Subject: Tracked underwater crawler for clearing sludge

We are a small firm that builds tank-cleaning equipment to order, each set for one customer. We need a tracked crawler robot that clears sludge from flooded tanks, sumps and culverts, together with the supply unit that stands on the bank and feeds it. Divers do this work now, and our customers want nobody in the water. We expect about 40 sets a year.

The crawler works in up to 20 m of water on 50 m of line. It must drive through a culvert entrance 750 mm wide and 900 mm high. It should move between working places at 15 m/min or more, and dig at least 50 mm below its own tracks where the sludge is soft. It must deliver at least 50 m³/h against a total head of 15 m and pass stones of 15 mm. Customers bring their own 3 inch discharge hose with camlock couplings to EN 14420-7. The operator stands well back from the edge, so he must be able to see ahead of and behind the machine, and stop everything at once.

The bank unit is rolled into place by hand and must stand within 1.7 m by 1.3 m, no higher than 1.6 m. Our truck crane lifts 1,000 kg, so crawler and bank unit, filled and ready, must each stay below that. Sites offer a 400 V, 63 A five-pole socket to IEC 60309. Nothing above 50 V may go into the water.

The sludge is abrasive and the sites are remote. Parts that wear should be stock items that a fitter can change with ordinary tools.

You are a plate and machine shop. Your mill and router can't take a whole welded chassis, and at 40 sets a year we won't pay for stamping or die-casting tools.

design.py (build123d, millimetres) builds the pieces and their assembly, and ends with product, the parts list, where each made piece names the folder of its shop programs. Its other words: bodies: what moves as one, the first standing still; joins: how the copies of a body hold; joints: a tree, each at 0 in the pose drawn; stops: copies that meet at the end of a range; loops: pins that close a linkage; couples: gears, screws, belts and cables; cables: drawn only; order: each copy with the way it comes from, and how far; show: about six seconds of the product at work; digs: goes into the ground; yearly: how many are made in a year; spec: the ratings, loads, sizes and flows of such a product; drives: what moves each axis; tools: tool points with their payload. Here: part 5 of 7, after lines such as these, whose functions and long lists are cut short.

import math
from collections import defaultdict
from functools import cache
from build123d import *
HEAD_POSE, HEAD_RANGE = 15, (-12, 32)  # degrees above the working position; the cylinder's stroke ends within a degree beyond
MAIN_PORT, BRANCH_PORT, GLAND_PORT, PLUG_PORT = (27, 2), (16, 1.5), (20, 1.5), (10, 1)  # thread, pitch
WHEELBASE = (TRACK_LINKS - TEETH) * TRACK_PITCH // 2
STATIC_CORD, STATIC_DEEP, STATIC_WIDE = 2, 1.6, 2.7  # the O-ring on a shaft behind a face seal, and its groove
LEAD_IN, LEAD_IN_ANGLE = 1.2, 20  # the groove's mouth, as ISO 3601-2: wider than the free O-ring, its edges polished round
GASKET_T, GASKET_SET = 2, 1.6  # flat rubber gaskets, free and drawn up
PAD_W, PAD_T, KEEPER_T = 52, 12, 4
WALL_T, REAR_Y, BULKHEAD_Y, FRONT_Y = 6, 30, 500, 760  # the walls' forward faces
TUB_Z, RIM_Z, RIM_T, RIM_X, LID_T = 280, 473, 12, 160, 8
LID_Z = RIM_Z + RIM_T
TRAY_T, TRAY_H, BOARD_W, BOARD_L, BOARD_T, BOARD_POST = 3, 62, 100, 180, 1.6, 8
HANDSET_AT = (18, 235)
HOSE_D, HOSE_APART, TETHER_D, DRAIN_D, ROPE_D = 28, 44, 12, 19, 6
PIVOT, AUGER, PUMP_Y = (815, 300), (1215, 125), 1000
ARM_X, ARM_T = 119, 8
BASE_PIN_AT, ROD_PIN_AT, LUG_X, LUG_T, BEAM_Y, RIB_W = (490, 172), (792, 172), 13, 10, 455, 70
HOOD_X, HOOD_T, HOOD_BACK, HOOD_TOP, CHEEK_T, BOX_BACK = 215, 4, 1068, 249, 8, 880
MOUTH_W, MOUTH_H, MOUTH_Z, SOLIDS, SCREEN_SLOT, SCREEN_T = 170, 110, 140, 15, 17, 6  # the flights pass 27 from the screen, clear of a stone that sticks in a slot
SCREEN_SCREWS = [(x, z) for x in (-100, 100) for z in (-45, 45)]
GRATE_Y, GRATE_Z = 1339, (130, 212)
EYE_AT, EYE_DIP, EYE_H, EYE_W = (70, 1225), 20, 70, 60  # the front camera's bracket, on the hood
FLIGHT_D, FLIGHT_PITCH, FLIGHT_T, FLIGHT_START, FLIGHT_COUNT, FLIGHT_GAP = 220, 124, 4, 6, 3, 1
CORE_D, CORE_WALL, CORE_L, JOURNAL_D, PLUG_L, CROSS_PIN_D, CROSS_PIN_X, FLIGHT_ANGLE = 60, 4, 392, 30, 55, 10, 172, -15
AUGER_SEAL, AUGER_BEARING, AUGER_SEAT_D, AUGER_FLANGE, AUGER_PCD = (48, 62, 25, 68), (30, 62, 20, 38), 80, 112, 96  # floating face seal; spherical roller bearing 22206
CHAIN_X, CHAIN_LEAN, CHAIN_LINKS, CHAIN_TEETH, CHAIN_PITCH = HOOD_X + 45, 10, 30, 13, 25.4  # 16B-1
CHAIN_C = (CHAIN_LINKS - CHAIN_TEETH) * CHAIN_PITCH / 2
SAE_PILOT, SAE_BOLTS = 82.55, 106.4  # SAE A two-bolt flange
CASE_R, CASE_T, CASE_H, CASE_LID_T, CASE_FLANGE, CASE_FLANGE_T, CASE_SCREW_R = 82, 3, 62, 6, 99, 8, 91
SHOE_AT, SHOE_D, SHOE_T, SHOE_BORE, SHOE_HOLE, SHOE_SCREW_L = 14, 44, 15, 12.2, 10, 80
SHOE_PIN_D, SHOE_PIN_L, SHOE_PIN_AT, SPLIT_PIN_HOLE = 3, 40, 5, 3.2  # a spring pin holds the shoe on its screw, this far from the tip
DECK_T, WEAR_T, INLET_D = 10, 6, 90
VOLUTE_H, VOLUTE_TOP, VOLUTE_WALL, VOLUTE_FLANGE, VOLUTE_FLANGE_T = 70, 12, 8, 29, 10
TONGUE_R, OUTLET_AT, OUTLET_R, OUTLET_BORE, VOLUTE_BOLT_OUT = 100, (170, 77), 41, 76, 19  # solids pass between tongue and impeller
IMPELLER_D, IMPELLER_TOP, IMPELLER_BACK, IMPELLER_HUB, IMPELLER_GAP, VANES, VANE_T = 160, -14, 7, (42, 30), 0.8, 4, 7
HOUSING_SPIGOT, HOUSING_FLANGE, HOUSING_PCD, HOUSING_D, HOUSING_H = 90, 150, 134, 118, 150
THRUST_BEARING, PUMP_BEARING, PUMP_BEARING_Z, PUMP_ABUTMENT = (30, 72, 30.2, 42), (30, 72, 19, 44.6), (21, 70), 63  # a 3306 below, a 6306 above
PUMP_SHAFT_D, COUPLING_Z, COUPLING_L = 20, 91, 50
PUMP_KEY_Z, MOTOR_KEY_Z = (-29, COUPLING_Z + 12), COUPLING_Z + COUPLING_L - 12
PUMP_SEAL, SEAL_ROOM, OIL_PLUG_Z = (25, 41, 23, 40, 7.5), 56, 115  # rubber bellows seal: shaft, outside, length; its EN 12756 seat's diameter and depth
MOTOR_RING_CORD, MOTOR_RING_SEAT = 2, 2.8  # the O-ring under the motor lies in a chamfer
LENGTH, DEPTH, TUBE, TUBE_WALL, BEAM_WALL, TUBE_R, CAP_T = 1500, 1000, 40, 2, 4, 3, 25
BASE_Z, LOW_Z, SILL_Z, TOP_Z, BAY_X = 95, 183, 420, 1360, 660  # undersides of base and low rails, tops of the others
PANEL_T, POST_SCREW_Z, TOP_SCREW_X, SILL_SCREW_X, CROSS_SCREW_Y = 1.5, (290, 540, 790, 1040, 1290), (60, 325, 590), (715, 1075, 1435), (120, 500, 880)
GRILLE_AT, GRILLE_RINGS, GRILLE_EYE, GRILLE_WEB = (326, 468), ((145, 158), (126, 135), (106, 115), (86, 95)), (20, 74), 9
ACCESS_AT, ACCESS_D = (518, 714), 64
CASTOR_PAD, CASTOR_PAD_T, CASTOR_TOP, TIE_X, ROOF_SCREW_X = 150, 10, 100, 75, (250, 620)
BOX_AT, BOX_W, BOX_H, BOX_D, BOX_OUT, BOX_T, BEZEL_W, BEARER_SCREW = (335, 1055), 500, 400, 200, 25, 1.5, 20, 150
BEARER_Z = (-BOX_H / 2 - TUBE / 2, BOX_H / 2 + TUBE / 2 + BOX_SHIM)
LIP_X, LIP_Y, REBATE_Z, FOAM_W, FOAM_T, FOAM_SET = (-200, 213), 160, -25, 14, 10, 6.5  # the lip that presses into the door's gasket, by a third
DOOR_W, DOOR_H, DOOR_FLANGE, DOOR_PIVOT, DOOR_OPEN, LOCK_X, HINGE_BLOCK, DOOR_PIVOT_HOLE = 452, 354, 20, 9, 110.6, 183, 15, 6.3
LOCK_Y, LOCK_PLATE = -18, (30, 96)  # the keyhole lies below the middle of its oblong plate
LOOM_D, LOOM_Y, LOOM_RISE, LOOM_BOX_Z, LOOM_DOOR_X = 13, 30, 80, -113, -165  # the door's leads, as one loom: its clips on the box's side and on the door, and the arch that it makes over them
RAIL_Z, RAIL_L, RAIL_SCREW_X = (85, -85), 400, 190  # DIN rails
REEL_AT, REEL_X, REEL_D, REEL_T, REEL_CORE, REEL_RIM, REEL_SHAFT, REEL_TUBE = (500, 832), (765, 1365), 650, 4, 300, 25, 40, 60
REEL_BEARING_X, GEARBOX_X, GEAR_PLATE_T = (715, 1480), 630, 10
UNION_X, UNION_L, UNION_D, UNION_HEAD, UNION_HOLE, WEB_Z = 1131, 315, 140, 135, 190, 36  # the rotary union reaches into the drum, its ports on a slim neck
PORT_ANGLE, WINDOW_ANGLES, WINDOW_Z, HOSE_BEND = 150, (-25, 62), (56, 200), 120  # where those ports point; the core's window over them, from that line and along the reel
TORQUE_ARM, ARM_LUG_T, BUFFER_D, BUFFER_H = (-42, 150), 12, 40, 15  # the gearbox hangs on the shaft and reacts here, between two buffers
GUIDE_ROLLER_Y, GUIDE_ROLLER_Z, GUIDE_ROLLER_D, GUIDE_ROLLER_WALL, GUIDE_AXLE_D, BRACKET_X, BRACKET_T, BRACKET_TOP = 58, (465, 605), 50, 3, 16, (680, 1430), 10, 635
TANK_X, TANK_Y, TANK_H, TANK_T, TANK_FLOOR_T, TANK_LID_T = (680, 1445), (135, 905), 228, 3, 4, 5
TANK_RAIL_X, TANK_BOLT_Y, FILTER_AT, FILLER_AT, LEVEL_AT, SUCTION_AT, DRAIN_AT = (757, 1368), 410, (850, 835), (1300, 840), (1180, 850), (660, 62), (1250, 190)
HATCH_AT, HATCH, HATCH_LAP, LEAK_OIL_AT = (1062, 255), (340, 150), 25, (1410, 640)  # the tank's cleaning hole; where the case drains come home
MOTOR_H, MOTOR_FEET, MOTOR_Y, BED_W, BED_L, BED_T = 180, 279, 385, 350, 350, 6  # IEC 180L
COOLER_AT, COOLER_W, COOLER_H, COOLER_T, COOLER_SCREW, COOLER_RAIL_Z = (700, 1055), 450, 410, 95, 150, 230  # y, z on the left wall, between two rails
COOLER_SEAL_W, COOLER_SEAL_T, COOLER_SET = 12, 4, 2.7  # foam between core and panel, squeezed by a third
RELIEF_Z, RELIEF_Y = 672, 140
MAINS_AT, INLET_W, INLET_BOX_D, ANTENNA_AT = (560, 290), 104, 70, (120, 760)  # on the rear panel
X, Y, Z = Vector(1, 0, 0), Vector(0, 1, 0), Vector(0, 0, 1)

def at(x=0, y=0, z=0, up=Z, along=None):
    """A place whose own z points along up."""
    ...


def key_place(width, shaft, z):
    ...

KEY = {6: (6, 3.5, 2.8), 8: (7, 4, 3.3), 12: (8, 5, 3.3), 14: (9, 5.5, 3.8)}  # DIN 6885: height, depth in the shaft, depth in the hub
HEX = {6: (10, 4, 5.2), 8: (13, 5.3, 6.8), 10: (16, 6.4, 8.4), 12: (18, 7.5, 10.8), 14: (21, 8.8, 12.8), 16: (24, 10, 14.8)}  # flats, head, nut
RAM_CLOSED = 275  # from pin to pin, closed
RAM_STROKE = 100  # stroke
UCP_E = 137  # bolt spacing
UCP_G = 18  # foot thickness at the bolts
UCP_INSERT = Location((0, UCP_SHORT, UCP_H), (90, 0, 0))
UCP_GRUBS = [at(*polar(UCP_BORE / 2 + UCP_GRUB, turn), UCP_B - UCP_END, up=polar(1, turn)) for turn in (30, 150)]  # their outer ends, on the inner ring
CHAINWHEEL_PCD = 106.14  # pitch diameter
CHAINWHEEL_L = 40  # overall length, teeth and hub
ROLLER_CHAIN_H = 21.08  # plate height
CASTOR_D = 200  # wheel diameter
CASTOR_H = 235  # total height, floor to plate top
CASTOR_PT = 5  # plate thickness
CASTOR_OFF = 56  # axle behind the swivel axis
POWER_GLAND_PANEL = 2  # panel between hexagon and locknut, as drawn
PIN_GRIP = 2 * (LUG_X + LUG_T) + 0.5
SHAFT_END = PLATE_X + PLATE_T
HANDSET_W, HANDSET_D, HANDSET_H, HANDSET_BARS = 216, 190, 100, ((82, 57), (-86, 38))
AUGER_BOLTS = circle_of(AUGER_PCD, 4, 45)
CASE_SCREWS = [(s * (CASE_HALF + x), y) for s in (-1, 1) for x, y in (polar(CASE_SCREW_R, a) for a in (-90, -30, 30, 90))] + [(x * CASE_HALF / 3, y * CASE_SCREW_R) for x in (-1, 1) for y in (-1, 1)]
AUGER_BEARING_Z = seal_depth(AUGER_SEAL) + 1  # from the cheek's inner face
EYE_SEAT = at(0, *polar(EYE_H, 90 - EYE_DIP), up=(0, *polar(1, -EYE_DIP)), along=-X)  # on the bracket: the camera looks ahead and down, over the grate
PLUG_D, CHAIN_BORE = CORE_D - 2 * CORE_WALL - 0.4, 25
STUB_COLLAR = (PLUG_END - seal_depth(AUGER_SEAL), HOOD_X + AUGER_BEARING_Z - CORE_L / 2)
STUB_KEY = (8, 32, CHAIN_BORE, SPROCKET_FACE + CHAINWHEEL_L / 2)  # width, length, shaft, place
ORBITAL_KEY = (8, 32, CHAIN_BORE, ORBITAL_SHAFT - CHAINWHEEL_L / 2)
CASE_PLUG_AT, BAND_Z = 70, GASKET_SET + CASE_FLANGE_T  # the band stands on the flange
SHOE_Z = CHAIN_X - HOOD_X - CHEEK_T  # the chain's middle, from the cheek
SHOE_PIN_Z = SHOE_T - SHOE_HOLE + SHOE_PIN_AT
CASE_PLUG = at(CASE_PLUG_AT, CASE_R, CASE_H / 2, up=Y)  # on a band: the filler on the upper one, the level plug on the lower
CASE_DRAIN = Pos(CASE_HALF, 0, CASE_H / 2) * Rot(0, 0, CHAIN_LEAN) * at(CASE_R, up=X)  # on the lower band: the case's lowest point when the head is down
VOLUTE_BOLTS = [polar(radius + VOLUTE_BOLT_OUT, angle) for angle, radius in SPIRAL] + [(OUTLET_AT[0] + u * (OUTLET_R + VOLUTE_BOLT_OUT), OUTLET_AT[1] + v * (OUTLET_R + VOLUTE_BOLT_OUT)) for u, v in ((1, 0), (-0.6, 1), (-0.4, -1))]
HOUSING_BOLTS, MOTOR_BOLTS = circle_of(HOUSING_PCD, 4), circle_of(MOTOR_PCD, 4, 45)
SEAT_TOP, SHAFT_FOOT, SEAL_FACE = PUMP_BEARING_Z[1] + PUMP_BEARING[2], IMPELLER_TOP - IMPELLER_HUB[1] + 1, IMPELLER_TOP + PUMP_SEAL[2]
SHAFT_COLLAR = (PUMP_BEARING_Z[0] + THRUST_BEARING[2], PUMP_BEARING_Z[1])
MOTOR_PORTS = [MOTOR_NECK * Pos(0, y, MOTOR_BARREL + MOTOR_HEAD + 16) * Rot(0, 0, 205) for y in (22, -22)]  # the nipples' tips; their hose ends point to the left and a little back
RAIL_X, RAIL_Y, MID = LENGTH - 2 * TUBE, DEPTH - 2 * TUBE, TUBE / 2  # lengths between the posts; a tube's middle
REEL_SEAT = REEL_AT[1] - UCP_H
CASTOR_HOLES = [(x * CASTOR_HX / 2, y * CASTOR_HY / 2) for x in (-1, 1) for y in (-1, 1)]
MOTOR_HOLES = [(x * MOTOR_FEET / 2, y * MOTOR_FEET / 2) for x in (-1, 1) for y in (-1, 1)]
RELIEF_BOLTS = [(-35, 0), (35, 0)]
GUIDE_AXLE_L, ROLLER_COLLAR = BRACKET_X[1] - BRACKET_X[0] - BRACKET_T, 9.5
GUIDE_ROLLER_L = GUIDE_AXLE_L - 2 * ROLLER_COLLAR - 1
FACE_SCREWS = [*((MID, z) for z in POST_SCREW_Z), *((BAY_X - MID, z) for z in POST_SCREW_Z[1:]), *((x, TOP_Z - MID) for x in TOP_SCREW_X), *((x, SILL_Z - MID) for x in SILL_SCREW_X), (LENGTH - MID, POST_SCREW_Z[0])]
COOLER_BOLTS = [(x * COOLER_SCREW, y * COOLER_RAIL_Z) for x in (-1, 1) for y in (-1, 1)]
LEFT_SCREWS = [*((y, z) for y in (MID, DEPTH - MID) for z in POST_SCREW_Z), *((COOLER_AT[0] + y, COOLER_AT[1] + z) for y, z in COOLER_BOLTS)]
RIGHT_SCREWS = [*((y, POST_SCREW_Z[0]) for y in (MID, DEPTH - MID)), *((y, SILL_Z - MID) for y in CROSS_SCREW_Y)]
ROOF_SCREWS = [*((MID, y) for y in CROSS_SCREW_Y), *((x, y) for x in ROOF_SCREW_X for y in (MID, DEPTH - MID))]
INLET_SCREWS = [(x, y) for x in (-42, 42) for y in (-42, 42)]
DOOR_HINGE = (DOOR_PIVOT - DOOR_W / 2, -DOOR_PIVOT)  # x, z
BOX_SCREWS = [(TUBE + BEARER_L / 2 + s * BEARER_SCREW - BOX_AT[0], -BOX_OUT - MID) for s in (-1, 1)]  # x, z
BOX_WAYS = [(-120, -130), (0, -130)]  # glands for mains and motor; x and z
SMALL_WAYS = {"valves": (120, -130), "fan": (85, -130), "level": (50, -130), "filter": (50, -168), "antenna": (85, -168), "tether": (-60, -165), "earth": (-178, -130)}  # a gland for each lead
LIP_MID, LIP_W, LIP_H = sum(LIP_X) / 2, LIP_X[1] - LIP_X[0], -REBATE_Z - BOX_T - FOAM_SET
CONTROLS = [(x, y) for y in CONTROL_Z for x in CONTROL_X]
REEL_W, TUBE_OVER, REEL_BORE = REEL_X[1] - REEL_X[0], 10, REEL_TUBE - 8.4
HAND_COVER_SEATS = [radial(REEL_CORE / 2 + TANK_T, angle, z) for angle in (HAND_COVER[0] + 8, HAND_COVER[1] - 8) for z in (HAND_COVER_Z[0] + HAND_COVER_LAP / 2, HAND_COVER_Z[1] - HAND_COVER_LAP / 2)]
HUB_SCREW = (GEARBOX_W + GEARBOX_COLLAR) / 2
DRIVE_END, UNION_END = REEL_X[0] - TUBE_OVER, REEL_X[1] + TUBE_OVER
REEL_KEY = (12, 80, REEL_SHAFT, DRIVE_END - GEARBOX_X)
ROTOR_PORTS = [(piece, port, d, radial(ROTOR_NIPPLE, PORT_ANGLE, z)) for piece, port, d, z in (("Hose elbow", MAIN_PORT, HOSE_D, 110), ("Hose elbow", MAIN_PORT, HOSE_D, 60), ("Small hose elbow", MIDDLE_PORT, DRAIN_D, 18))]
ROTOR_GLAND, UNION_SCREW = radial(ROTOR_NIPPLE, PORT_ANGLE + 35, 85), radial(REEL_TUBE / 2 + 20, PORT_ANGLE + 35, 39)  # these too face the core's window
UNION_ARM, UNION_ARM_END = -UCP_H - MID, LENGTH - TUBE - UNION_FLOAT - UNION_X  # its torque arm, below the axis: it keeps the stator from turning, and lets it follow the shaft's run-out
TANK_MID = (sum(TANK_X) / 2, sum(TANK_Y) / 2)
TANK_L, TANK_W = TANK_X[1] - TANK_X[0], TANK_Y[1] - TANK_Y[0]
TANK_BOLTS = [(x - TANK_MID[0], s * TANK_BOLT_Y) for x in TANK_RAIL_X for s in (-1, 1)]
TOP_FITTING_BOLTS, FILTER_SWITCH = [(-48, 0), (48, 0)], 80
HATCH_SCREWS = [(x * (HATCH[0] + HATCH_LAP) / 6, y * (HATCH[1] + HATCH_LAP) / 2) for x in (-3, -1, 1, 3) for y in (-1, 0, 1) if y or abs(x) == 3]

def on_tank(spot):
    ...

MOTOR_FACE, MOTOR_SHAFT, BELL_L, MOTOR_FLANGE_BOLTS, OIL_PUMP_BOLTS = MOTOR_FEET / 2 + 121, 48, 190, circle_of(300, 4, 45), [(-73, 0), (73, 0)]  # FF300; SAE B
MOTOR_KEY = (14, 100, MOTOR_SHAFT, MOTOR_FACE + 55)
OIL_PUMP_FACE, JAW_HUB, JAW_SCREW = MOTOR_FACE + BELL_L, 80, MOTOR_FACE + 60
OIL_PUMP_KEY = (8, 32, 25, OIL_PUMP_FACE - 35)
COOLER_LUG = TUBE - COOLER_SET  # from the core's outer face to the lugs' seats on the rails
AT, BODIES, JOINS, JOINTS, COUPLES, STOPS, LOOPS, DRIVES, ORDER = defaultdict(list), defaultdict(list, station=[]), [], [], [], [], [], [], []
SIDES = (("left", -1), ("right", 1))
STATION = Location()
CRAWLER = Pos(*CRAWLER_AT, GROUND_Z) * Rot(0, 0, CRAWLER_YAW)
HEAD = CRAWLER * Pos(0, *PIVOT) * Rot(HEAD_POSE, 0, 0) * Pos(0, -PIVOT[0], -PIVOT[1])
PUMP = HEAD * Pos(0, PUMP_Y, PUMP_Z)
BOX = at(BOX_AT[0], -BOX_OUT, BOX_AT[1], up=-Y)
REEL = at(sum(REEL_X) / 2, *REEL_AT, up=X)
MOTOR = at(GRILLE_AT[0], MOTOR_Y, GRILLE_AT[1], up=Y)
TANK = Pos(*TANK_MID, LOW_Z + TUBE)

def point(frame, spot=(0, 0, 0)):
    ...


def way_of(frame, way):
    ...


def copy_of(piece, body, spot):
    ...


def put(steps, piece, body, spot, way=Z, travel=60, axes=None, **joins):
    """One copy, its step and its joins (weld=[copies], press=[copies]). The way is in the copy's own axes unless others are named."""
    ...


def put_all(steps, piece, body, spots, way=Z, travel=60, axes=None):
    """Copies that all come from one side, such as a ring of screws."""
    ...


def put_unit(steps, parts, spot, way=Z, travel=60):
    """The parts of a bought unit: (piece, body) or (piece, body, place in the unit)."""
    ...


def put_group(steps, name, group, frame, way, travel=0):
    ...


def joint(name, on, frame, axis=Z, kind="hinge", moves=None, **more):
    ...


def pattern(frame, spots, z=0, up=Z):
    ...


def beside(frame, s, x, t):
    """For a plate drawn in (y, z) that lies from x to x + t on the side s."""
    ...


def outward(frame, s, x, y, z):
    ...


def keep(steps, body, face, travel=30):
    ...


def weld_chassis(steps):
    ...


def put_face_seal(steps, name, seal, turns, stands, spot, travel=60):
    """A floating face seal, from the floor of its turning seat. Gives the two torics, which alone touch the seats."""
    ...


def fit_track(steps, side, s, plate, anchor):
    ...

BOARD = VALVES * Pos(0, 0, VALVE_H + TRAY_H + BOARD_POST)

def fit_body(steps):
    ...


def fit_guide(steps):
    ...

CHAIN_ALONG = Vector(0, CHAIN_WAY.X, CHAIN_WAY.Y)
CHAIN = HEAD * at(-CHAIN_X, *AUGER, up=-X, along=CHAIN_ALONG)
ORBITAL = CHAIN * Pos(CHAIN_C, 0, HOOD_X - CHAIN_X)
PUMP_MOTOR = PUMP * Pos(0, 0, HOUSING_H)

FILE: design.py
def fit_auger(steps):
    body, group = "auger", []
    frame = HEAD * at(0, *AUGER, up=X, along=CHAIN_ALONG.cross(X))
    tube = put(group, "Auger tube", body, frame)
    ends = [frame * at(0, 0, s * CORE_L / 2, up=Z * s) for _, s in SIDES]
    plugs = [put(group, "Auger plug", body, end, travel=80, weld=[tube]) for end in ends]
    for k in range(FLIGHT_COUNT):  # both flights feed the middle
        z, turn = FLIGHT_START + k * FLIGHT_PITCH / 2, FLIGHT_ANGLE + 180 * k
        put(group, "Left-hand flight", body, frame * Pos(0, 0, z) * Rot(0, 0, turn), -Y, 200, weld=[tube])
        put(group, "Right-hand flight", body, frame * Pos(0, 0, -z - FLIGHT_PITCH / 2) * Rot(0, 0, turn + 180), Y, 200, weld=[tube])
    put_group(steps, "auger set", group, HEAD, (0, *polar(1, -66)), 320)
    for (side, s), end, plug, piece, housing in zip(SIDES, ends, plugs, ("Drive stub", "Idle stub"), ("Flange bearing housing", "Blind bearing housing")):
        seat = HEAD * at(s * HOOD_X, *AUGER, up=X * s, along=CHAIN_ALONG)
        group = []  # the greased O-ring is stretched over the stub's cross hole, and goes in with the stub
        stub = put(group, piece, body, end)
        put(group, "Stub O-ring", body, end * Pos(0, 0, STUB_COLLAR[0] - LEAD_IN - STATIC_WIDE / 2), -Z, 80)
        put_group(steps, f"{side} stub set", group, end, Z, 160)
        pin = put(steps, "Spring pin", body, frame * at(0, -CORE_D / 2, s * CROSS_PIN_X, up=-Y), travel=200)
        torics = put_face_seal(steps, "Auger", AUGER_SEAL, body, "head", end * Pos(0, 0, STUB_COLLAR[0]), 110)
        rings = put_unit(steps, [("Flange bearing outer ring", "head"), ("Flange bearing inner ring", body)], seat * Pos(0, 0, AUGER_BEARING_Z), travel=100)
        if s > 0:
            put(steps, "Housing shim", "head", seat * Pos(0, 0, CHEEK_T), travel=100)
        cup = put(steps, housing, "head", seat, travel=100)
        put_all(steps, "Screw M8x16", "head", pattern(seat, AUGER_BOLTS, 2 * CHEEK_T), travel=90)
        JOINS.extend([*pair, "press"] for pair in ((pin, tube), (pin, plug), (pin, stub), (torics[0], plug), (torics[1], cup), (rings[1], stub)))
    put(steps, "Key 8", body, ends[0] * key_place(8, *STUB_KEY[2:]), travel=30)
    motor_turn = Rot(0, 0, 90 - 180 / CHAIN_TEETH)
    motor = put_unit(steps, [("Auger motor case", "head"), ("Auger motor shaft", "auger motor", motor_turn)], ORBITAL, -Z, 70)
    put_all(steps, "Screw M12x20", "head", pattern(ORBITAL, [(k * SAE_BOLTS / 2, 0) for k in (-1, 1)], CHEEK_T), travel=90)
    put(steps, "Key 8", "auger motor", ORBITAL * motor_turn * key_place(8, *ORBITAL_KEY[2:]), travel=30)
    wheels = []
    for turns, spot, way in ((body, CHAIN * Rot(0, 0, 90), Z), ("auger motor", CHAIN * Pos(CHAIN_C, 0, 0) * motor_turn * Rot(180, 0, 0), -Z)):
        wheels.append(put(steps, "Chain wheel", turns, spot, way))
        for toward, seat in ((Y, 0), (X, KEY[8][0] - KEY[8][1])):  # on the shaft and on the key
            put(steps, "Chain wheel set screw", turns, spot * at(*(toward * (CHAIN_BORE / 2 + seat + 16) + Z * CHAINWHEEL_L / 2), up=toward), travel=25)
    chain = copy_of("Chain", "head", CHAIN)
    steps.append({"put": [chain], "in_place": "wound"})
    group, case = [], CHAIN * Pos(CHAIN_C / 2, 0, HOOD_X + CHEEK_T - CHAIN_X)
    walls = case * Pos(0, 0, BAND_Z)
    flange = put(group, "Case flange", "head", case * Pos(0, 0, GASKET_SET))
    front = put(group, "Tensioner band", "head", walls, travel=90, weld=[flange])
    rear = put(group, "Case band", "head", walls * Rot(0, 0, 180), travel=90, weld=[flange, front])
    put(group, "Case lid", "head", walls * Pos(0, 0, CASE_H), weld=[front, rear])
    for turn in (0, 180):  # filler and level plug: 1 l of oil covers the bearing's lower half, and the 2 l of air over it gain 0.1 bar in 30 K; the case bears the depth itself
        put(group, "Grease cap", "head", walls * Rot(0, 0, turn) * CASE_PLUG, travel=20)
    put(group, "Oil plug", "head", walls * Rot(0, 0, 180) * CASE_DRAIN, travel=20)
    boss = case * at(SHOE_AT, CASE_R, SHOE_Z, up=Y)
    shoe = case * at(SHOE_AT, (CHAINWHEEL_PCD + ROLLER_CHAIN_H) / 2, SHOE_Z, up=Y)
    put(group, "Tensioner nut", "head", boss, weld=[front])
    put(group, "Sealing nut", "head", boss * Pos(0, 0, HEX[12][2]))
    put(group, "Tensioner screw", "head", shoe * Pos(0, 0, SHOE_T - SHOE_HOLE + SHOE_SCREW_L), travel=100)
    pad = put(group, "Chain shoe", "head", shoe, [(0, -20, 0), (0, 0, -80)], axes=case)
    put(group, "Shoe pin", "head", shoe * at(0, SHOE_PIN_L / 2, SHOE_PIN_Z, up=Y), travel=70, press=[pad])
    put(steps, "Case gasket", "head", case, travel=100)
    put_group(steps, "chain case", group, case, Z, 100)
    put_all(steps, "Case screw", "head", pattern(case, CASE_SCREWS, BAND_Z), travel=90)
    joint("auger", "head", frame, -Z)
    joint("auger motor", "head", ORBITAL, Z)
    COUPLES.append({"follows": "auger motor", "drive": "auger", "between": wheels[::-1], "belt": chain})
    DRIVES.append({"joint": "auger", "by": motor, "rated": 250, "peak": 340, "speed": 1200})  # 160 cm3 at 120 bar, chain 1:1; it pulls 4.7 kN of the 60 that break it, 22 MPa in its joints


def fit_pump(steps):
    p, body, group, core = PUMP, "impeller", [], []
    volute = put(group, "Volute", "head", p)
    put(group, "Outlet adapter", "head", p * Pos(*OUTLET_AT), weld=[volute])
    housing = put(core, "Bearing housing", "head", p)
    rotor = []
    shaft = put(rotor, "Pump shaft", body, p)
    for name, z, way in zip(("Thrust bearing", "Pump bearing"), PUMP_BEARING_Z, (-Z, Z)):
        rings = put_unit(rotor, [(f"{name} outer ring", "head"), (f"{name} inner ring", body)], p * Pos(0, 0, z), way, 100)
        JOINS.append([rings[1], shaft, "press"])
        if way == -Z:
            put(rotor, "Distance ring", "head", p * Pos(0, 0, SHAFT_COLLAR[0]), travel=90)
    put(rotor, "Key 6", body, p * key_place(6, PUMP_SHAFT_D, PUMP_KEY_Z[1]))
    put(rotor, "Coupling", body, p * Pos(0, 0, COUPLING_Z), travel=90)
    put_group(core, "pump rotor", rotor, p, Z, 210)
    put(core, "Bearing retainer", "head", p * Pos(0, 0, SEAT_TOP), travel=90)
    seal = put_unit(core, [("Face seal seat", "head"), ("Face seal rotor", body)], p * Pos(0, 0, SEAL_FACE), -Z, 70)
    JOINS.extend([part, seat, "press"] for part, seat in zip(seal, (housing, shaft)))
    put(core, "Key 6", body, p * key_place(6, PUMP_SHAFT_D, PUMP_KEY_Z[0]), travel=90)
    put(core, "Oil plug", "head", p * at(HOUSING_D / 2, 0, OIL_PLUG_Z, up=X))
    put_group(group, "pump cartridge", core, p, Z, 80)
    put_all(group, "Screw M8x20", "head", pattern(p, HOUSING_BOLTS, 12), travel=165)
    put(group, "Impeller", body, p * Pos(0, 0, IMPELLER_TOP), -Z, 90)
    nose = p * at(0, 0, IMPELLER_TOP - IMPELLER_HUB[1], up=-Z)
    put(group, "Impeller washer", body, nose)
    put(group, "Screw M8x20", body, nose * Pos(0, 0, KEEPER_T))
    put(group, "Motor O-ring", "head", PUMP_MOTOR * Pos(0, 0, 0.25 - MOTOR_RING_CORD / 2))
    drive = []
    motor = put_unit(drive, [("Pump motor case", "head"), ("Pump motor shaft", body)], PUMP_MOTOR)
    put(drive, "Key 6", body, p * key_place(6, PUMP_SHAFT_D, MOTOR_KEY_Z))
    put_group(group, "pump motor set", drive, p, Z, 60)
    for spot in MOTOR_BOLTS:
        put(group, "Bolt M8x30", "head", PUMP_MOTOR * at(*spot, 14, along=Vector(*spot).cross(Z)), [(0, 0, 32), (0, 120, 0)])
    put_all(group, "Small hose elbow", "head", [PUMP_MOTOR * port for port in MOTOR_PORTS], travel=30)
    put(steps, "Wear plate", "head", p * Pos(0, 0, -VOLUTE_H - WEAR_T), travel=220)
    put_group(steps, "slurry pump", group, p, Z, 220)
    put_all(steps, "Screw M8x25", "head", pattern(p, VOLUTE_BOLTS, VOLUTE_FLANGE_T - VOLUTE_H), travel=110)
    joint(body, "head", p, -Z)
    # 16 cm3 at 130 bar, direct: 2900 r/min on 48 l/min. The 160 impeller gives an estimated 30 m shut, 23 m at 60 m3/h and 20 m at 100 m3/h, less what the wide tongue gap costs
    DRIVES.append({"joint": body, "by": motor, "rated": 31, "peak": 36, "speed": 17400})


RAM_REACH = (CRAWLER.inverse() * HEAD * Pos(0, *ROD_PIN_AT)).position - Vector(0, *BASE_PIN_AT)
RAM = CRAWLER * at(0, *BASE_PIN_AT, up=X.cross(RAM_REACH), along=RAM_REACH)
EYE = HEAD * Pos(*EYE_AT, HOOD_TOP)


def fit_head(steps):
    h, body, group = HEAD, "head", []
    hood = put(group, "Hood", body, h)
    for spot in pattern(h * at(0, HOOD_BACK, MOUTH_Z, up=-Y), SCREEN_SCREWS):
        put(group, "Screen nut", body, spot, weld=[hood])
    box = put(group, "Suction box", body, h, -Y, weld=[hood])
    arms = [put(group, "Arm", body, beside(h, s, ARM_X, ARM_T), -X, 300, weld=[hood, box]) for _, s in SIDES]
    eyes = [outward(h, s, ARM_X + ARM_T, *PIVOT) * Rot(180, 0, 0) for _, s in SIDES]
    bosses = [put(group, "Pivot boss", body, eye, travel=40, weld=[arm]) for eye, arm in zip(eyes, arms)]
    for _, s in SIDES:
        put(group, "Rod lug", body, beside(h * Pos(0, *ROD_PIN_AT), s, LUG_X, LUG_T), -X, 120, weld=[box])
    put(group, "Pump deck", body, h * Pos(0, PUMP_Y, HOOD_TOP), travel=120, weld=[hood, box, *arms])
    left = put(group, "Drive cheek", body, beside(h, -1, HOOD_X, CHEEK_T), -Z, weld=[hood])
    right = put(group, "Idle cheek", body, beside(h, 1, HOOD_X, CHEEK_T), weld=[hood])
    put(group, "Grate", body, h * at(0, GRATE_Y + HOOD_T, sum(GRATE_Z) / 2, up=-Y), -Z, weld=[left, right])
    put(group, "Camera bracket", body, EYE, weld=[hood])
    for eye, boss in zip(eyes, bosses):
        put(group, "Pivot bush", body, eye, -Z, 40, press=[boss])
    put_unit(group, [("Camera", body), ("Camera dome", body)], EYE * EYE_SEAT, [(0, 0, 12), (0, 120, 0)])
    put(group, "Gland locknut", body, EYE * EYE_SEAT * at(0, 0, -WALL_T, up=-Z), travel=40)
    screen = h * at(0, HOOD_BACK + HOOD_T, MOUTH_Z, up=Y)
    put(group, "Screen", body, screen, [(0, 0, 90), (0, 260, 0)])
    put_all(group, "Screen screw", body, pattern(screen, SCREEN_SCREWS, SCREEN_T), [(0, 0, 90), (0, 260, 0)])
    fit_auger(group)
    fit_pump(group)
    put_group(steps, "head set", group, CRAWLER, Y, 400)
    put(steps, "Pivot shaft", "crawler", CRAWLER * at(0, *PIVOT, up=X), travel=480)
    for _, s in SIDES:
        keep(steps, "crawler", outward(CRAWLER, s, SHAFT_END, *PIVOT), 200)
    out = RAM_REACH.length - RAM_CLOSED
    ram = put_unit(steps, [("Cylinder barrel", "barrel"), ("Cylinder rod", "rod", Pos(out, 0, 0))], RAM, -Z, 260)
    for owner, spot in (("crawler", outward(CRAWLER, 1, LUG_X + LUG_T, *BASE_PIN_AT)), (body, outward(h, 1, LUG_X + LUG_T, *ROD_PIN_AT))):
        put(steps, "Cylinder pin", owner, spot, travel=55)
        keep(steps, owner, spot * at(0, 0, -PIN_GRIP, up=-Z))
    joint("lift", "crawler", CRAWLER * Pos(0, *PIVOT), X, moves=body, range=[a - HEAD_POSE for a in HEAD_RANGE])
    joint("barrel", "crawler", CRAWLER * Pos(0, *BASE_PIN_AT), X)
    joint("rod", "barrel", RAM * Pos(RAM_CLOSED, 0, 0), X, "slide", range=[-out, RAM_STROKE - out])
    LOOPS.append({"between": ["rod", body], "at": point(h, (0, *ROD_PIN_AT)), "axis": way_of(h, X)})
    # at 160 bar the cylinder lifts with 20 kN and presses down with 12 kN, on a lever of 122
    DRIVES.append({"joint": "lift", "by": ram, "rated": 1450, "peak": 2400, "speed": 10, "brake": True})  # the brake is the load-holding valve


def fit_handset(steps, cover):
    spot = CRAWLER * Pos(*HANDSET_AT, LID_Z + LID_T)
    bars = [("Handset bar", "crawler", at(0, y, HANDSET_H + z, up=X)) for y, z in HANDSET_BARS]
    parts = put_unit(steps, [("Handset case", "crawler"), ("Handset panel", "crawler"), *bars, ("Handset strap", "crawler", spot.inverse() * CRAWLER)], spot, [(0, -4, 0), (0, -60, 10), (0, 0, 350)])
    JOINS.extend([[parts[0], cover, "rests"], [parts[-1], parts[-2], "linked"]])


def tube_at(x, y, z, way, face):
    """A frame tube that starts here and runs this way; its drilled wall looks toward face."""
    return at(x, y, z, up=way, along=(-face).cross(way))


def weld_side_frame(steps, y, out):
    """The front or the rear frame, welded flat."""
    body, far = "station", out == Y
    left = put(steps, "Left post", body, tube_at(MID, y, BASE_Z, Z, -X if far else out))
    base, low = (put(steps, "Long rail", body, tube_at(TUBE, y, z + MID, X, out), -Y, weld=[left]) for z in (BASE_Z, LOW_Z))
    top = put(steps, "Top rail", body, tube_at(TUBE, y, TOP_Z - MID, X, out), -Y, weld=[left])
    put(steps, "Frame stub", body, tube_at(TANK_RAIL_X[0], y, BASE_Z + TUBE, Z, out), -Y, weld=[base, low])
    middle = put(steps, "Middle post", body, tube_at(BAY_X - MID, y, LOW_Z + TUBE, Z, out), -Y, weld=[low, top])
    sill = put(steps, "Sill rail", body, tube_at(BAY_X, y, SILL_Z - MID, X, out), -Y, weld=[middle])
    right = put(steps, "Right post", body, tube_at(LENGTH - MID, y, BASE_Z, Z, out if far else X), -Y, weld=[base, low, top, sill])
    bearers = [] if far else [put(steps, "Bearer", body, tube_at(TUBE, y, BOX_AT[1] + z, X, -Z * s), -Y, weld=[left, middle]) for s, z in zip((-1, 1), BEARER_Z)]
    for x, post in ((MID, left), (LENGTH - MID, right)):
        put(steps, "Post cap", body, Pos(x, y, TOP_Z - CAP_T), weld=[post, top])
    return {"left": left, "right": right, "middle": middle, "base": base, "low": low, "sill": sill, "bearers": bearers}


def weld_frame(steps):
    body, group = "station", []
    front, rear = weld_side_frame(steps, MID, -Y), weld_side_frame(group, DEPTH - MID, Y)
    left, right, bed = MID, LENGTH - MID, [GRILLE_AT[0] + s * (BED_W - BED_T) / 2 for s in (-1, 1)]
    rails = [("Cross rail", left, BASE_Z + MID, Z, "left"), ("Cross rail", right, BASE_Z + MID, Z, "right"), *(("Cross rail", x, LOW_Z + MID, Z, "low") for x in bed),
             ("Gear beam", BAY_X - MID, REEL_SEAT - GEAR_PLATE_T - MID, Z, "middle"), ("Reel beam", right, REEL_SEAT - MID, Z, "right"), *(("Tank rail", x, LOW_Z + MID, Z, "low") for x in TANK_RAIL_X),
             ("Panel rail", left, TOP_Z - MID, Z, "left"), ("Cross rail", right, TOP_Z - MID, Z, "right"), ("Panel rail", right, SILL_Z - MID, X, "right"),
             *(("Cooler rail", left, COOLER_AT[1] + s * COOLER_RAIL_Z, X, "left") for s in (-1, 1))]
    names = [put(steps, piece, body, tube_at(x, TUBE, z, Y, face), weld=[front[end]]) for piece, x, z, face, end in rails]
    put_group(steps, "rear frame", group, STATION, Y, 100)
    JOINS.extend([name, rear[rail[4]], "weld"] for name, rail in zip(names, rails))
    for x, rail in zip(CASTOR_X, names):
        for y, side in zip(CASTOR_Y, (front, rear)):
            put(steps, "Castor pad", body, Pos(x, y, CASTOR_TOP), -Z, weld=[rail, side["base"]])
    for x in (TIE_X, LENGTH - TIE_X):
        put(steps, "Tie lug", body, Pos(x, DEPTH - TUBE, BASE_Z + TUBE), Y, weld=[rear["base"]])
    for k, spot in enumerate(pattern(TANK, TANK_BOLTS, 0, -Z)):
        put(steps, "Small sleeve", body, spot, -Z, weld=[names[6 + k // 2]])
    put(steps, "Large sleeve", body, at(LENGTH - TUBE, REEL_AT[0], REEL_SEAT - MID, up=X), weld=[names[5]])
    for s in (-1, 1):
        put(steps, "Large sleeve", body, Pos(right, REEL_AT[0] + s * UCP_E / 2, REEL_SEAT - TUBE), weld=[names[5]])
    put(steps, "Motor bed", body, Pos(GRILLE_AT[0], MOTOR_Y, GRILLE_AT[1] - MOTOR_H), travel=1200, weld=names[2:4])
    put(steps, "Gear plate", body, Pos(GEARBOX_X, REEL_AT[0], REEL_SEAT - GEAR_PLATE_T), travel=620, weld=[names[4]])
    put(steps, "Relief shelf", body, Pos(ACCESS_AT[0], RELIEF_Y, RELIEF_Z - BED_T), [(-30, 0, 0), (0, -250, 0)], weld=[front["middle"]])
    caps = (Pos(BAY_X, 0, BRACKET_TOP), at(LENGTH - TUBE, 0, BRACKET_TOP + BED_T, up=-Z, along=-X))
    for x, cap, post in zip(BRACKET_X, caps, ("middle", "right")):
        bracket = put(steps, "Roller bracket", body, at(x, up=X), -X, 120, weld=[front["sill"]])
        put(steps, "Bracket cap", body, cap, [(45, 0, 0), (0, -120, 0)], weld=[bracket, front[post]])
    return front["bearers"][0]


CASTOR_X, CASTOR_Y = [(TUBE + CASTOR_PAD / 2, size - TUBE - CASTOR_PAD / 2) for size in (LENGTH, DEPTH)]
RELIEF = Pos(ACCESS_AT[0], RELIEF_Y, RELIEF_Z)
COOLER = at(COOLER_SET, *COOLER_AT, up=X)
UNION = at(UNION_X, *REEL_AT, up=X)
GEARBOX = at(GEARBOX_X, *REEL_AT, up=-X, along=-Y)
INLET = at(MAINS_AT[0], DEPTH + PANEL_T, MAINS_AT[1], up=Y)
ANTENNA = at(ANTENNA_AT[0], DEPTH + PANEL_T, ANTENNA_AT[1], up=Y)
TANK_TOP = TANK_FLOOR_T + TANK_H + TANK_LID_T


def fit_castors(steps):
    for k, (x, y) in enumerate(((x, y) for y in CASTOR_Y for x in CASTOR_X), 1):
        fork, wheel, spot = f"castor {k}", f"castor wheel {k}", Pos(x, y, CASTOR_TOP)
        swivel = Rot(0, 0, 0 if k == 1 else -90)
        put_unit(steps, [("Castor plate", "station"), ("Castor fork", fork, swivel), ("Castor wheel", wheel, swivel)], spot, -Z)
        for hole in CASTOR_HOLES:
            put(steps, "Castor nut", "station", spot * at(*hole, -CASTOR_PT, up=-Z), [(0, 0, -0.5), (0.23 * hole[0], 0.23 * hole[1], 0), (0, 0, -2.5), (2 * hole[0], 2 * hole[1], 0)], axes=spot)
        put_all(steps, "Axle screw", "station", pattern(spot, CASTOR_HOLES, CASTOR_PAD_T))
        joint(fork, "station", spot)
        joint(wheel, fork, spot * swivel * Pos(-CASTOR_OFF, 0, CASTOR_D / 2 - CASTOR_H), Y)

def fit_oil_supply(steps):
    body, group, t = "station", [], TANK * Pos(0, 0, TANK_FLOOR_T)
    floor = put(group, "Tank floor", body, TANK)
    first = put(group, "Tank suction wall", body, t, travel=260, weld=[floor])
    put(group, "Tank baffle", body, t * at(TANK_T - TANK_L / 2, 220, 0, up=-Y), Y, 260, weld=[floor, first])
    second = put(group, "Tank wall", body, t * Rot(0, 0, 180), travel=260, weld=[floor, first])
    put(group, "Suction strainer", body, t * at(-TANK_L / 2, SUCTION_AT[0] - TANK_MID[1], SUCTION_AT[1], up=-X), travel=160, weld=[first])
    put(group, "Drain plug", body, TANK * at(*on_tank(DRAIN_AT), 0, up=-Z), weld=[floor])
    top = []
    cover = put(top, "Tank lid", body, t * Pos(0, 0, TANK_H), weld=[first, second])
    for spot in (FILTER_AT, FILLER_AT):
        for under in pattern(t * Pos(*on_tank(spot), TANK_H), TOP_FITTING_BOLTS, 0, -Z):
            put(top, "Nut M8", body, under, weld=[cover])
    put_group(group, "tank lid set", top, TANK, Z, 60)
    put_group(steps, "tank", group, TANK, [(0, 0, 224), (0, 1000, 0)])
    put_all(steps, "Tank bolt", body, pattern(TANK, TANK_BOLTS, TANK_FLOOR_T), travel=80)
    put_all(steps, "Nut M10", body, pattern(TANK, TANK_BOLTS, -TUBE, -Z), [(0, 0, -20), (-200, 0, 0), (0, 0, -150)], axes=STATION)
    for piece, spot in (("Return filter", FILTER_AT), ("Filler breather", FILLER_AT)):
        seat = TANK * Pos(*on_tank(spot), TANK_TOP)
        put(steps, piece, body, seat * Rot(0, 0, 180), travel=1100)
        put_all(steps, "Screw M8x20", body, pattern(seat, TOP_FITTING_BOLTS, 8), travel=950)
    put(steps, "Level switch", body, TANK * Pos(*on_tank(LEVEL_AT), TANK_TOP), travel=1050)
    put(steps, "Stud union", body, TANK * Pos(*on_tank(LEAK_OIL_AT), TANK_TOP), travel=1000)
    seat = TANK * Pos(*on_tank(HATCH_AT), TANK_TOP)
    put(steps, "Tank gasket", body, seat, travel=1000)
    put(steps, "Tank cover", body, seat * Pos(0, 0, GASKET_SET), travel=1000)
    put_all(steps, "Case screw", body, pattern(seat, HATCH_SCREWS, GASKET_SET + TANK_LID_T), travel=1000)
    group, pump, m = [], [], MOTOR
    motor = put_unit(group, [("Motor stator", body), ("Motor rotor", "motor")], m)
    put(group, "Key 14", "motor", m * key_place(14, *MOTOR_KEY[2:]), travel=170)
    put(group, "Jaw coupling", "motor", m, travel=120)
    put(group, "Grub screw M8", "motor", m * at(0, MOTOR_SHAFT / 2 + 8, JAW_SCREW, up=Y), travel=180)
    put(group, "Bell housing", body, m, travel=220)
    for spot in MOTOR_FLANGE_BOLTS:
        put(group, "Bell nut", body, m * at(*spot, MOTOR_FACE - 20, up=-Z, along=Vector(*spot).cross(Z)), Vector(*spot), 80, axes=m)
    put_all(group, "Bell bolt", body, pattern(m, MOTOR_FLANGE_BOLTS, MOTOR_FACE + 18), travel=220)
    put_unit(pump, [("Oil pump case", body), ("Oil pump shaft", "motor")], m)
    put(pump, "Key 8", "motor", m * key_place(8, *OIL_PUMP_KEY[2:]), travel=100)
    put_group(group, "oil pump set", pump, m, Z, 80)
    put_all(group, "Screw M12x30", body, pattern(m, OIL_PUMP_BOLTS, OIL_PUMP_FACE + 15), travel=40)
    put_group(steps, "motor and pump", group, STATION, [(0, 0, 5), (0, -1050, 0)])
    bed = Pos(GRILLE_AT[0], MOTOR_Y, GRILLE_AT[1] - MOTOR_H)
    put_all(steps, "Motor bolt", body, pattern(bed, MOTOR_HOLES, -BED_T, -Z), travel=260)
    put_all(steps, "Nut M12", body, pattern(bed, MOTOR_HOLES, 20), travel=21)
    joint("motor", body, m)
    DRIVES.append({"joint": "motor", "by": motor, "rated": 143, "peak": 315, "speed": 8820})  # 22 kW at 1470 r/min; the pump takes 127 N m at 160 bar
    put(steps, "Relief block", body, RELIEF, [(0, 0, 2), (0, 130, 0), (0, 0, 720)])
    put_all(steps, "Screw M8x20", body, pattern(RELIEF, RELIEF_BOLTS, -BED_T, -Z), travel=25)


def fit_reel(steps):
    body, group, r = "reel", [], REEL
    tube = put(group, "Reel tube", body, r * Pos(0, 0, -REEL_W / 2 - TUBE_OVER))
    left = put(group, "Reel flange", body, r * Pos(0, 0, -REEL_W / 2), -Z, weld=[tube])
    web = put(group, "Reel web", body, r * Pos(0, 0, WEB_Z), travel=230, weld=[tube])
    core = put(group, "Reel core", body, r, travel=650, weld=[left, web])
    right = put(group, "Open reel flange", body, r * Pos(0, 0, REEL_W / 2), weld=[core])
    for flange, s in ((left, -1), (right, 1)):
        put(group, "Reel rim", body, r * Pos(0, 0, s * REEL_W / 2), Z * s, weld=[flange])
    end = at(DRIVE_END, *REEL_AT, up=-X, along=-Y)
    for piece, spot in (("Reel drive stub", end), ("Reel union stub", at(UNION_END, *REEL_AT, up=X))):
        put(group, piece, body, spot, travel=80, weld=[tube])
    put_unit(group, [("Rotary union rotor", body), ("Rotary union stator", "station")], UNION, travel=390)
    put(group, "Union set screw", body, UNION * UNION_SCREW, travel=300)
    for piece, _, _, tip in ROTOR_PORTS:  # each is crimped on its hose, goes in through the window, and is tightened there with a crowfoot
        put(group, piece, body, UNION * tip, travel=120)
    put(group, "Hand hole cover", body, r, (*polar(1, PORT_ANGLE), 0), 200)
    for seat in HAND_COVER_SEATS:
        put(group, "Cover screw", body, r * seat, travel=200)
    seats = [at(x, REEL_AT[0], REEL_SEAT, along=-Y) for x in REEL_BEARING_X]
    for seat, s in zip(seats, (-1, 1)):
        put_unit(group, [("Pillow block housing", "station"), ("Pillow block outer ring", "station"), ("Pillow block inner ring", body, UCP_INSERT)], seat, Y * s, 180)
        for spot in UCP_GRUBS:
            put(group, "Grub screw M8", body, seat * UCP_INSERT * spot, travel=120)
    put(group, "Key 12", body, end * key_place(12, *REEL_KEY[2:]), travel=100)
    drive = put_unit(group, [("Reel drive case", "station"), ("Reel drive hub", body), ("Reel drive cover", "station", at(225, 14, 0, up=X))], GEARBOX, travel=160)
    put(group, "Grub screw M8", body, GEARBOX * at(0, REEL_SHAFT / 2 + 8, HUB_SCREW, up=Y), travel=120)
    coil = copy_of("Hose coil", body, r)
    group.append({"put": [coil], "in_place": "wound"})
    arm = Pos(GEARBOX_X + TORQUE_ARM[0], REEL_AT[0] + TORQUE_ARM[1], REEL_SEAT)
    put(steps, "Torque buffer", "station", arm)
    put_group(steps, "reel set", group, STATION, [(0, 0, 300), (-55, 0, 0), (0, 0, 620)])
    holes = [(s * UCP_E / 2, 0) for s in (-1, 1)]
    for seat, piece, under in zip(seats, ("Pillow bolt", "Beam bolt"), (GEAR_PLATE_T, TUBE)):
        put_all(steps, piece, "station", pattern(seat, holes, UCP_G), travel=100)
        put_all(steps, "Nut M14", "station", pattern(seat, holes, -under, -Z), travel=40)
    put(steps, "Torque buffer", "station", arm * Pos(0, 0, BUFFER_H + ARM_LUG_T))
    put(steps, "Keeper", "station", arm * Pos(0, 0, 2 * BUFFER_H + ARM_LUG_T))
    put(steps, "Buffer bolt", "station", arm * Pos(0, 0, 2 * BUFFER_H + ARM_LUG_T + KEEPER_T), travel=100)
    put(steps, "Nut M10", "station", arm * at(0, 0, -GEAR_PLATE_T, up=-Z), travel=30)
    put(steps, "Torque arm screw", "station", UNION * Pos(0, UNION_ARM, UNION_ARM_END), travel=80)
    joint(body, "station", r)
    # 32 cm3 at 80 bar through 16:1; its own relief opens at 110 bar
    DRIVES.append({"joint": body, "by": drive[:2], "rated": 500, "peak": 700, "speed": 60, "brake": True})  # the brake is the holding valve
    for name, z in zip(("lower roller", "upper roller"), GUIDE_ROLLER_Z):
        group, frame = [], at((sum(BRACKET_X) + BRACKET_T) / 2, GUIDE_ROLLER_Y, z, up=X)
        shell = put(group, "Guide roller", name, frame * Pos(0, 0, -GUIDE_ROLLER_L / 2))
        for s in (-1, 1):
            put(group, "Roller bush", name, frame * at(0, 0, s * GUIDE_ROLLER_L / 2, up=Z * s), press=[shell])
        put(group, "Guide axle", "station", frame, travel=760)
        put_group(steps, name + " set", group, STATION, -Y, 120)
        for s in (-1, 1):
            put(steps, "Screw M8x20", "station", frame * at(0, 0, s * (GUIDE_AXLE_L / 2 + BRACKET_T), up=Z * s), [(s * 25, 0, 0), (0, 60, 0), (-s * 150, 0, 0), (0, 0, 900)], axes=STATION)
        joint(name, "station", frame)


# piece, place along the rail, rail
SWITCHGEAR = [("Breaker", -150, 0), ("Phase relay", -85, 0), ("Contactor", -20, 0), ("Control breaker", 38, 0), ("Power supply", 110, 0), ("Terminal row", -120, 1), ("Fuse module", -50, 1), ("Safety relay", -29, 1), ("Controller", 46, 1), ("Radio receiver", 154, 1), ("Video transmitter", 176, 0)]
# kind and cap, along the upper row and then the lower
PANEL_CONTROLS = [("Signal lamp", "Red lens"), ("Signal lamp", "Blue lens"), ("Signal lamp", "Green lens"), ("Selector", "Selector knob"), ("Selector", "Selector knob"),
                  ("Push button", "Green button"), ("Push button", "Red button"), ("Push button", "Green button"), ("Push button", "Green button"), ("Stop button", "Stop mushroom")]


EARTHS = {"box": BOX * at(-70, -160, BOX_T - BOX_D, along=-X), "door": BOX * at(-120, -125, -BOX_T, up=-Z, along=-X), "frame": at(95, TUBE, BOX_AT[1] - BOX_H / 2 - MID, up=Y, along=-Z)}
LOOM_CLIPS = {"box": at(BOX_T - BOX_W / 2, LOOM_Y, LOOM_BOX_Z, up=X, along=-Z), "door": at(LOOM_DOOR_X, LOOM_Y, -BOX_T, up=-Z, along=-X)}  # in the box's axes


def fit_loom_clip(steps, body, seat, metal, way):
    put(steps, "Loom stud", body, BOX * seat, way, axes=BOX, weld=[metal])
    put(steps, "Loom clip", body, BOX * seat, way, axes=BOX)  # its polyamide thread locks itself


def fit_earth(steps, body, seat, metal):
    put(steps, "Earth stud", body, seat, travel=30, weld=[metal])
    put_unit(steps, [("Ring terminal", body), ("Ring terminal sleeve", body)], seat * Pos(0, 0, 3), travel=30)
    put(steps, "Nut M6", body, seat * Pos(0, 0, 4), travel=30)


def fit_rear_panel(steps, frame):
    body, group = "station", []
    put(group, "Rear panel", body, frame)
    put(group, "Mains inlet", body, INLET)
    put(group, "Inlet box", body, INLET * Pos(0, 0, -PANEL_T), -Z)
    put_all(group, "Inlet screw", body, pattern(INLET, INLET_SCREWS, 6), travel=100)
    put_unit(group, [(f"Power gland {part}", body) for part in ("body", "seal", "dome nut")], INLET * at(0, 0, -PANEL_T - INLET_BOX_D, up=-Z), travel=40)
    put(group, "Antenna", body, ANTENNA)
    put(group, "Gland locknut", body, ANTENNA * at(0, 0, -PANEL_T, up=-Z))
    put_group(steps, "rear panel set", group, STATION, Y, 150)


def fit_box_and_panels(steps, bearer):
    body, group, b = "station", [], BOX
    cooler = put(steps, "Oil cooler", body, COOLER, [(0, 0, 45), (0, 560, 0)])
    put_all(steps, "Panel screw", body, pattern(COOLER, COOLER_BOLTS, COOLER_LUG + 3), travel=200)
    put(steps, "Cooler seal", body, COOLER, -Z, glue=[cooler])
    fit_earth(steps, body, EARTHS["frame"], bearer)
    shell = put(group, "Box shell", body, b)
    fit_earth(group, body, EARTHS["box"], shell)
    ends = [put(group, piece, body, b * at(0, y, 0, up=-Y), Z * s, weld=[shell]) for piece, y, s in (("Box floor", BOX_T - BOX_H / 2, 1), ("Box roof", BOX_H / 2, -1))]
    pivots = [b * at(DOOR_HINGE[0], s * BOX_H / 2, DOOR_HINGE[1], up=Y * s) for s in (-1, 1)]
    rebate = put(group, "Box rebate", body, b * Pos(0, 0, REBATE_Z), weld=[shell, *ends])
    lips = []
    for turn in (0, 180):
        lips.append(put(group, "Box lip", body, b * Pos(LIP_MID, 0, REBATE_Z) * Rot(0, 0, turn), weld=[rebate, *lips]))
    for pivot, end in zip(pivots, ends):
        put(group, "Hinge block", body, pivot * at(0, 0, -BOX_T, up=-Z), Z, 30, axes=b, weld=[end])
    latch = put(group, "Latch block", body, b * at(0, LOCK_Y + BRACKET_T / 2, 0, up=-Y), Y, weld=lips[:1])
    bezel = put(group, "Box bezel", body, b, weld=[shell, *ends])
    fit_loom_clip(group, body, LOOM_CLIPS["box"], shell, [(70, 0, 0), (0, 0, 200)])
    rails = []
    for y in RAIL_Z:
        seat = b * Pos(0, y, BOX_T - BOX_D)
        rails.append(put(group, "DIN rail", body, seat, [(0, 0, 50), (LIP_MID, 0, 0), (0, 0, 200)]))
        put_all(group, "Rail screw", body, pattern(seat, [(-RAIL_SCREW_X, 0), (RAIL_SCREW_X, 0)], 1), travel=240)
    for piece, x, k in SWITCHGEAR:
        put(group, piece, body, b * Pos(x, RAIL_Z[k], BOX_T - BOX_D), travel=240, snap=[rails[k]])
    put_group(steps, "control box", group, b, [(0, 0, 70), (0, 0, 200)])
    put(steps, "Box shim", body, b * at(sum(x for x, _ in BOX_SCREWS) / 2, BOX_H / 2, BOX_SCREWS[0][1], up=Y), Z, 100, axes=b)
    for s in (-1, 1):  # set in sealant
        put_all(steps, "Panel screw", body, [b * at(x, s * (BOX_H / 2 - BOX_T), z, up=-Y * s) for x, z in BOX_SCREWS], [(0, -s * 60, 0), (0, 0, 150)], axes=b)
    seats = [b * at(x, -BOX_H / 2, z, up=-Y) for x, z in SMALL_WAYS.values()]
    put_all(steps, "Cable gland", body, seats, travel=14)
    put_all(steps, "Gland locknut", body, [seat * at(0, 0, -BOX_T, up=-Z) for seat in seats], [(0, 44, 0), (0, 0, 240)], axes=b)
    for x, z in BOX_WAYS:
        seat = b * at(x, -BOX_H / 2, z, up=-Y)
        put_unit(steps, [(f"Power gland {part}", body) for part in ("body", "seal", "dome nut")], seat, travel=40)
        put(steps, "Power gland locknut", body, seat * Pos(0, 0, POWER_GLAND_PANEL - BOX_T), [(0, 45, 0), (0, 0, 200)], axes=b)
    for piece, frame, screws, s in (("Front panel", at(up=-Y), FACE_SCREWS, 1), ("Rear panel", at(0, DEPTH + PANEL_T, 0, up=-Y), FACE_SCREWS, -1), ("Left panel", at(-PANEL_T, up=X), LEFT_SCREWS, -1),
                                    ("Right panel", at(LENGTH, up=X), RIGHT_SCREWS, 1), ("Roof", Pos(0, 0, TOP_Z), ROOF_SCREWS, 1)):
        if piece == "Rear panel":
            fit_rear_panel(steps, frame)
        else:
            put(steps, piece, body, frame, Z * s, 90)
        put_all(steps, "Panel screw", body, pattern(frame, screws, PANEL_T * (s > 0), Z * s), travel=30)
    put_all(steps, "Lifting eye", body, [Pos(x, y, TOP_Z) for x in (MID, LENGTH - MID) for y in (MID, DEPTH - MID)])
    group = []
    door = put(group, "Door", "door", b)
    put(group, "Door gasket", "door", b * Pos(LIP_MID, 0, -BOX_T), -Z, glue=[door])
    fit_earth(group, "door", EARTHS["door"], door)
    fit_loom_clip(group, "door", LOOM_CLIPS["door"], door, -Z)
    for spot, (kind, cap) in zip(pattern(b, CONTROLS), PANEL_CONTROLS):
        put_unit(group, [(f"{kind} body", "door"), (cap, "door")], spot, travel=80)
        put(group, f"{kind} nut", "door", spot * at(0, 0, -BOX_T, up=-Z), travel=70)
    lock = b * Pos(LOCK_X, LOCK_Y, 0)
    put(group, "Lock barrel", "door", lock)
    put(group, "Lock nut", "door", lock, -Z)
    put(group, "Lock plug", "lock", lock * Rot(0, 0, 90), -Z)  # drawn unlocked; a quarter turn puts the cam 12 behind the latch block and holds the gasket down
    put_group(steps, "door set", group, b, Z, 100)
    for pivot in pivots:
        put(steps, "Hinge screw", body, pivot, travel=40)
    joint("door", body, b * Pos(DOOR_HINGE[0], 0, DOOR_HINGE[1]), -Y, range=[0, DOOR_OPEN])
    joint("lock", "door", lock, range=[-90, 0])
    STOPS.extend([{"joint": "door", "at": 0, "between": [door, latch]}, {"joint": "door", "at": DOOR_OPEN, "between": [door, bezel]}])


BEARER = weld_frame(ORDER)
fit_castors(ORDER)
fit_oil_supply(ORDER)
fit_reel(ORDER)
fit_box_and_panels(ORDER, BEARER)
TRAVEL = 1000
joint("travel", "station", CRAWLER * Pos(0, WHEELBASE / 2, 0), Y, "slide", moves="crawler", range=[0, TRAVEL], lifts_off=True)
CRAWLER_STEPS = []
for (side, s), (plate, anchor) in zip(SIDES, weld_chassis(CRAWLER_STEPS)):
    fit_track(CRAWLER_STEPS, side, s, plate, anchor)
VALVE_LID = fit_body(CRAWLER_STEPS)
fit_guide(CRAWLER_STEPS)
fit_head(CRAWLER_STEPS)
fit_handset(CRAWLER_STEPS, VALVE_LID)
ORDER.extend(CRAWLER_STEPS)


# ================================================================ hoses and cables
# Supply        source                                   load
# 400 V 41 A    inlet, 63 A breaker, phase relay         contactor and overload relay, 22 kW motor: 4 x 10 mm2 with its earth; earth studs on box, door and frame
# 400 V 1.5 A   6 A control breaker                      480 W supply, set to 26 V
# 26 V 3 A      fuse module, 8 A channel                 safety relay, receiver, video transmitter, controller, and from its outputs the contactor's coil, the door's lamps and three valve coils of 0.8 A (two at a time)
# 26 V 6 A      8 A channel, controller's output 4       cooler fan
# 24 V 7 A      8 A channel, slip ring, 2 x 4 mm2        tether connector, whose 1.5 mm2 pigtails go to the driver board: ten valve coils of 0.8 A (five at a time), four lamps 2.5 A, two cameras 0.26 A, leak probe
# RS-485        receiver, controller, slip ring, tether  driver board's controller, which centres the valves when the line falls silent
# video         front and rear camera, a pair each       tether, slip ring, video transmitter, antenna, the handset's screen
# 160 bar       gear pump 62 l/min, by rotary union      valve bank, at 135 bar after the hoses: travel drives 6 l/min each (their brakes lift with the pressure), cylinder 2, auger 32, slurry pump 48
# 160 bar       relief block's flow regulator            reel valve and reel drive: 5.5 l/min, for 10 r/min at most
# leak oil      the three piston motors, 1.5 l/min       DN12 drain hose and the union's third passage, straight to the tank: 0.8 bar in the cases, 1.7 with cold oil
# The functions share the oil: with the slurry pump at full speed the auger turns at 70 r/min and the crawler creeps at 3 m/min.
# Controller's inputs, 13 of 16: 1-4 the two selectors (reel in and out, handset or door); 5-8 the four push buttons; 9 oil level; 10 oil temperature; 11 the filter's clogging switch; 12 safety relay; 13 overload relay.
# Its outputs, 9 of 10: 1 unloading valve; 2 and 3 reel in and out; 4 cooler fan; 5 stop chain; 6 contactor, through the safety relay; 7-9 the door's lamps.
# Oil from the crawler and from the relief block returns through cooler and filter. The cooler takes the 18 kW that are lost while the crawler only travels:
# the fan drives 0.58 m3/s through core and guard at 95 Pa, the air leaves 26 K warmer, and the oil stays 35 K over the ambient.
# Either stop button drops the safety relay and with it the contactor: the oil stops and the travel brakes close. The phase relay lies in the same chain; the controller opens it on low or hot oil.
CABLES = []
HOSE, TETHER, WIRE, YELLOW_PUR, EARTH = "#1d1b20 rubber", "#37342f rubber", "black rubber", "#c9b25a plastic", "#9ab82a plastic"


def run(d, finish, *legs):
    """A hose or cable. A leg is a body, a frame and points in it; a point may name its direction, else it follows its neighbours."""
    spots = [(body, Vector(point(frame, p[:3])), Vector(way_of(frame, p[3])) if len(p) > 3 else None) for body, frame, *points in legs for p in points]
    through = []
    for k, (body, here, way) in enumerate(spots):
        way = way or sum(((b[1] - a[1]).normalized() for a, b in zip(spots, spots[1:]) if here in (a[1], b[1])), Vector())
        through.append([body, [round(v, 1) for v in here], [round(v, 3) for v in way.normalized()]])
    CABLES.append({"d": d, "finish": finish, "through": through})


def on_crawler(*points):
    return ("crawler", CRAWLER, *points)


def on_station(*points):
    return ("station", STATION, *points)


def on_board(plug):
    return ("crawler", BOARD, (*plug, BOARD_T + 10, -Z))


def off_board(plug):
    return ("crawler", BOARD, (*plug, BOARD_T + 10, Z))


BRANCH_END, PLUG_TOP = 2.1 * BRANCH_PORT[0], LID_Z - 14
TETHER_RUN = [(1172, 410, 1012), (1152, 312, 950), (1118, 244, 840), (1081, 168, 690), (1052, 84, 552), (1032, 22, 512), (985, -44, 350), (966, -130, 130), (975, -300, 26), (1111, -735, 17), (1281, -965, 17), (1431, -1025, 17), (1575, -1000, 30),
              (1725, -838, 110), (1826, -752, 248)]
BUNDLE = [(HOSE_D / 2, 0), (-HOSE_D / 2, 0), (0, 19), (-16, 20), (-27, 11)]  # pressure, return and drain hose, cable and rope, across the run
UNTIED = [((26, 32), (50, 0)), ((-44, 20), (-74, 2)), ((-42, 0), (-44, -6))]  # the last three lie loose before the guide, and pass outside the oil hoses
TIES, TIE_D = (3, 6, 9, 10, 11), 4  # nylon ties, at these points of the run
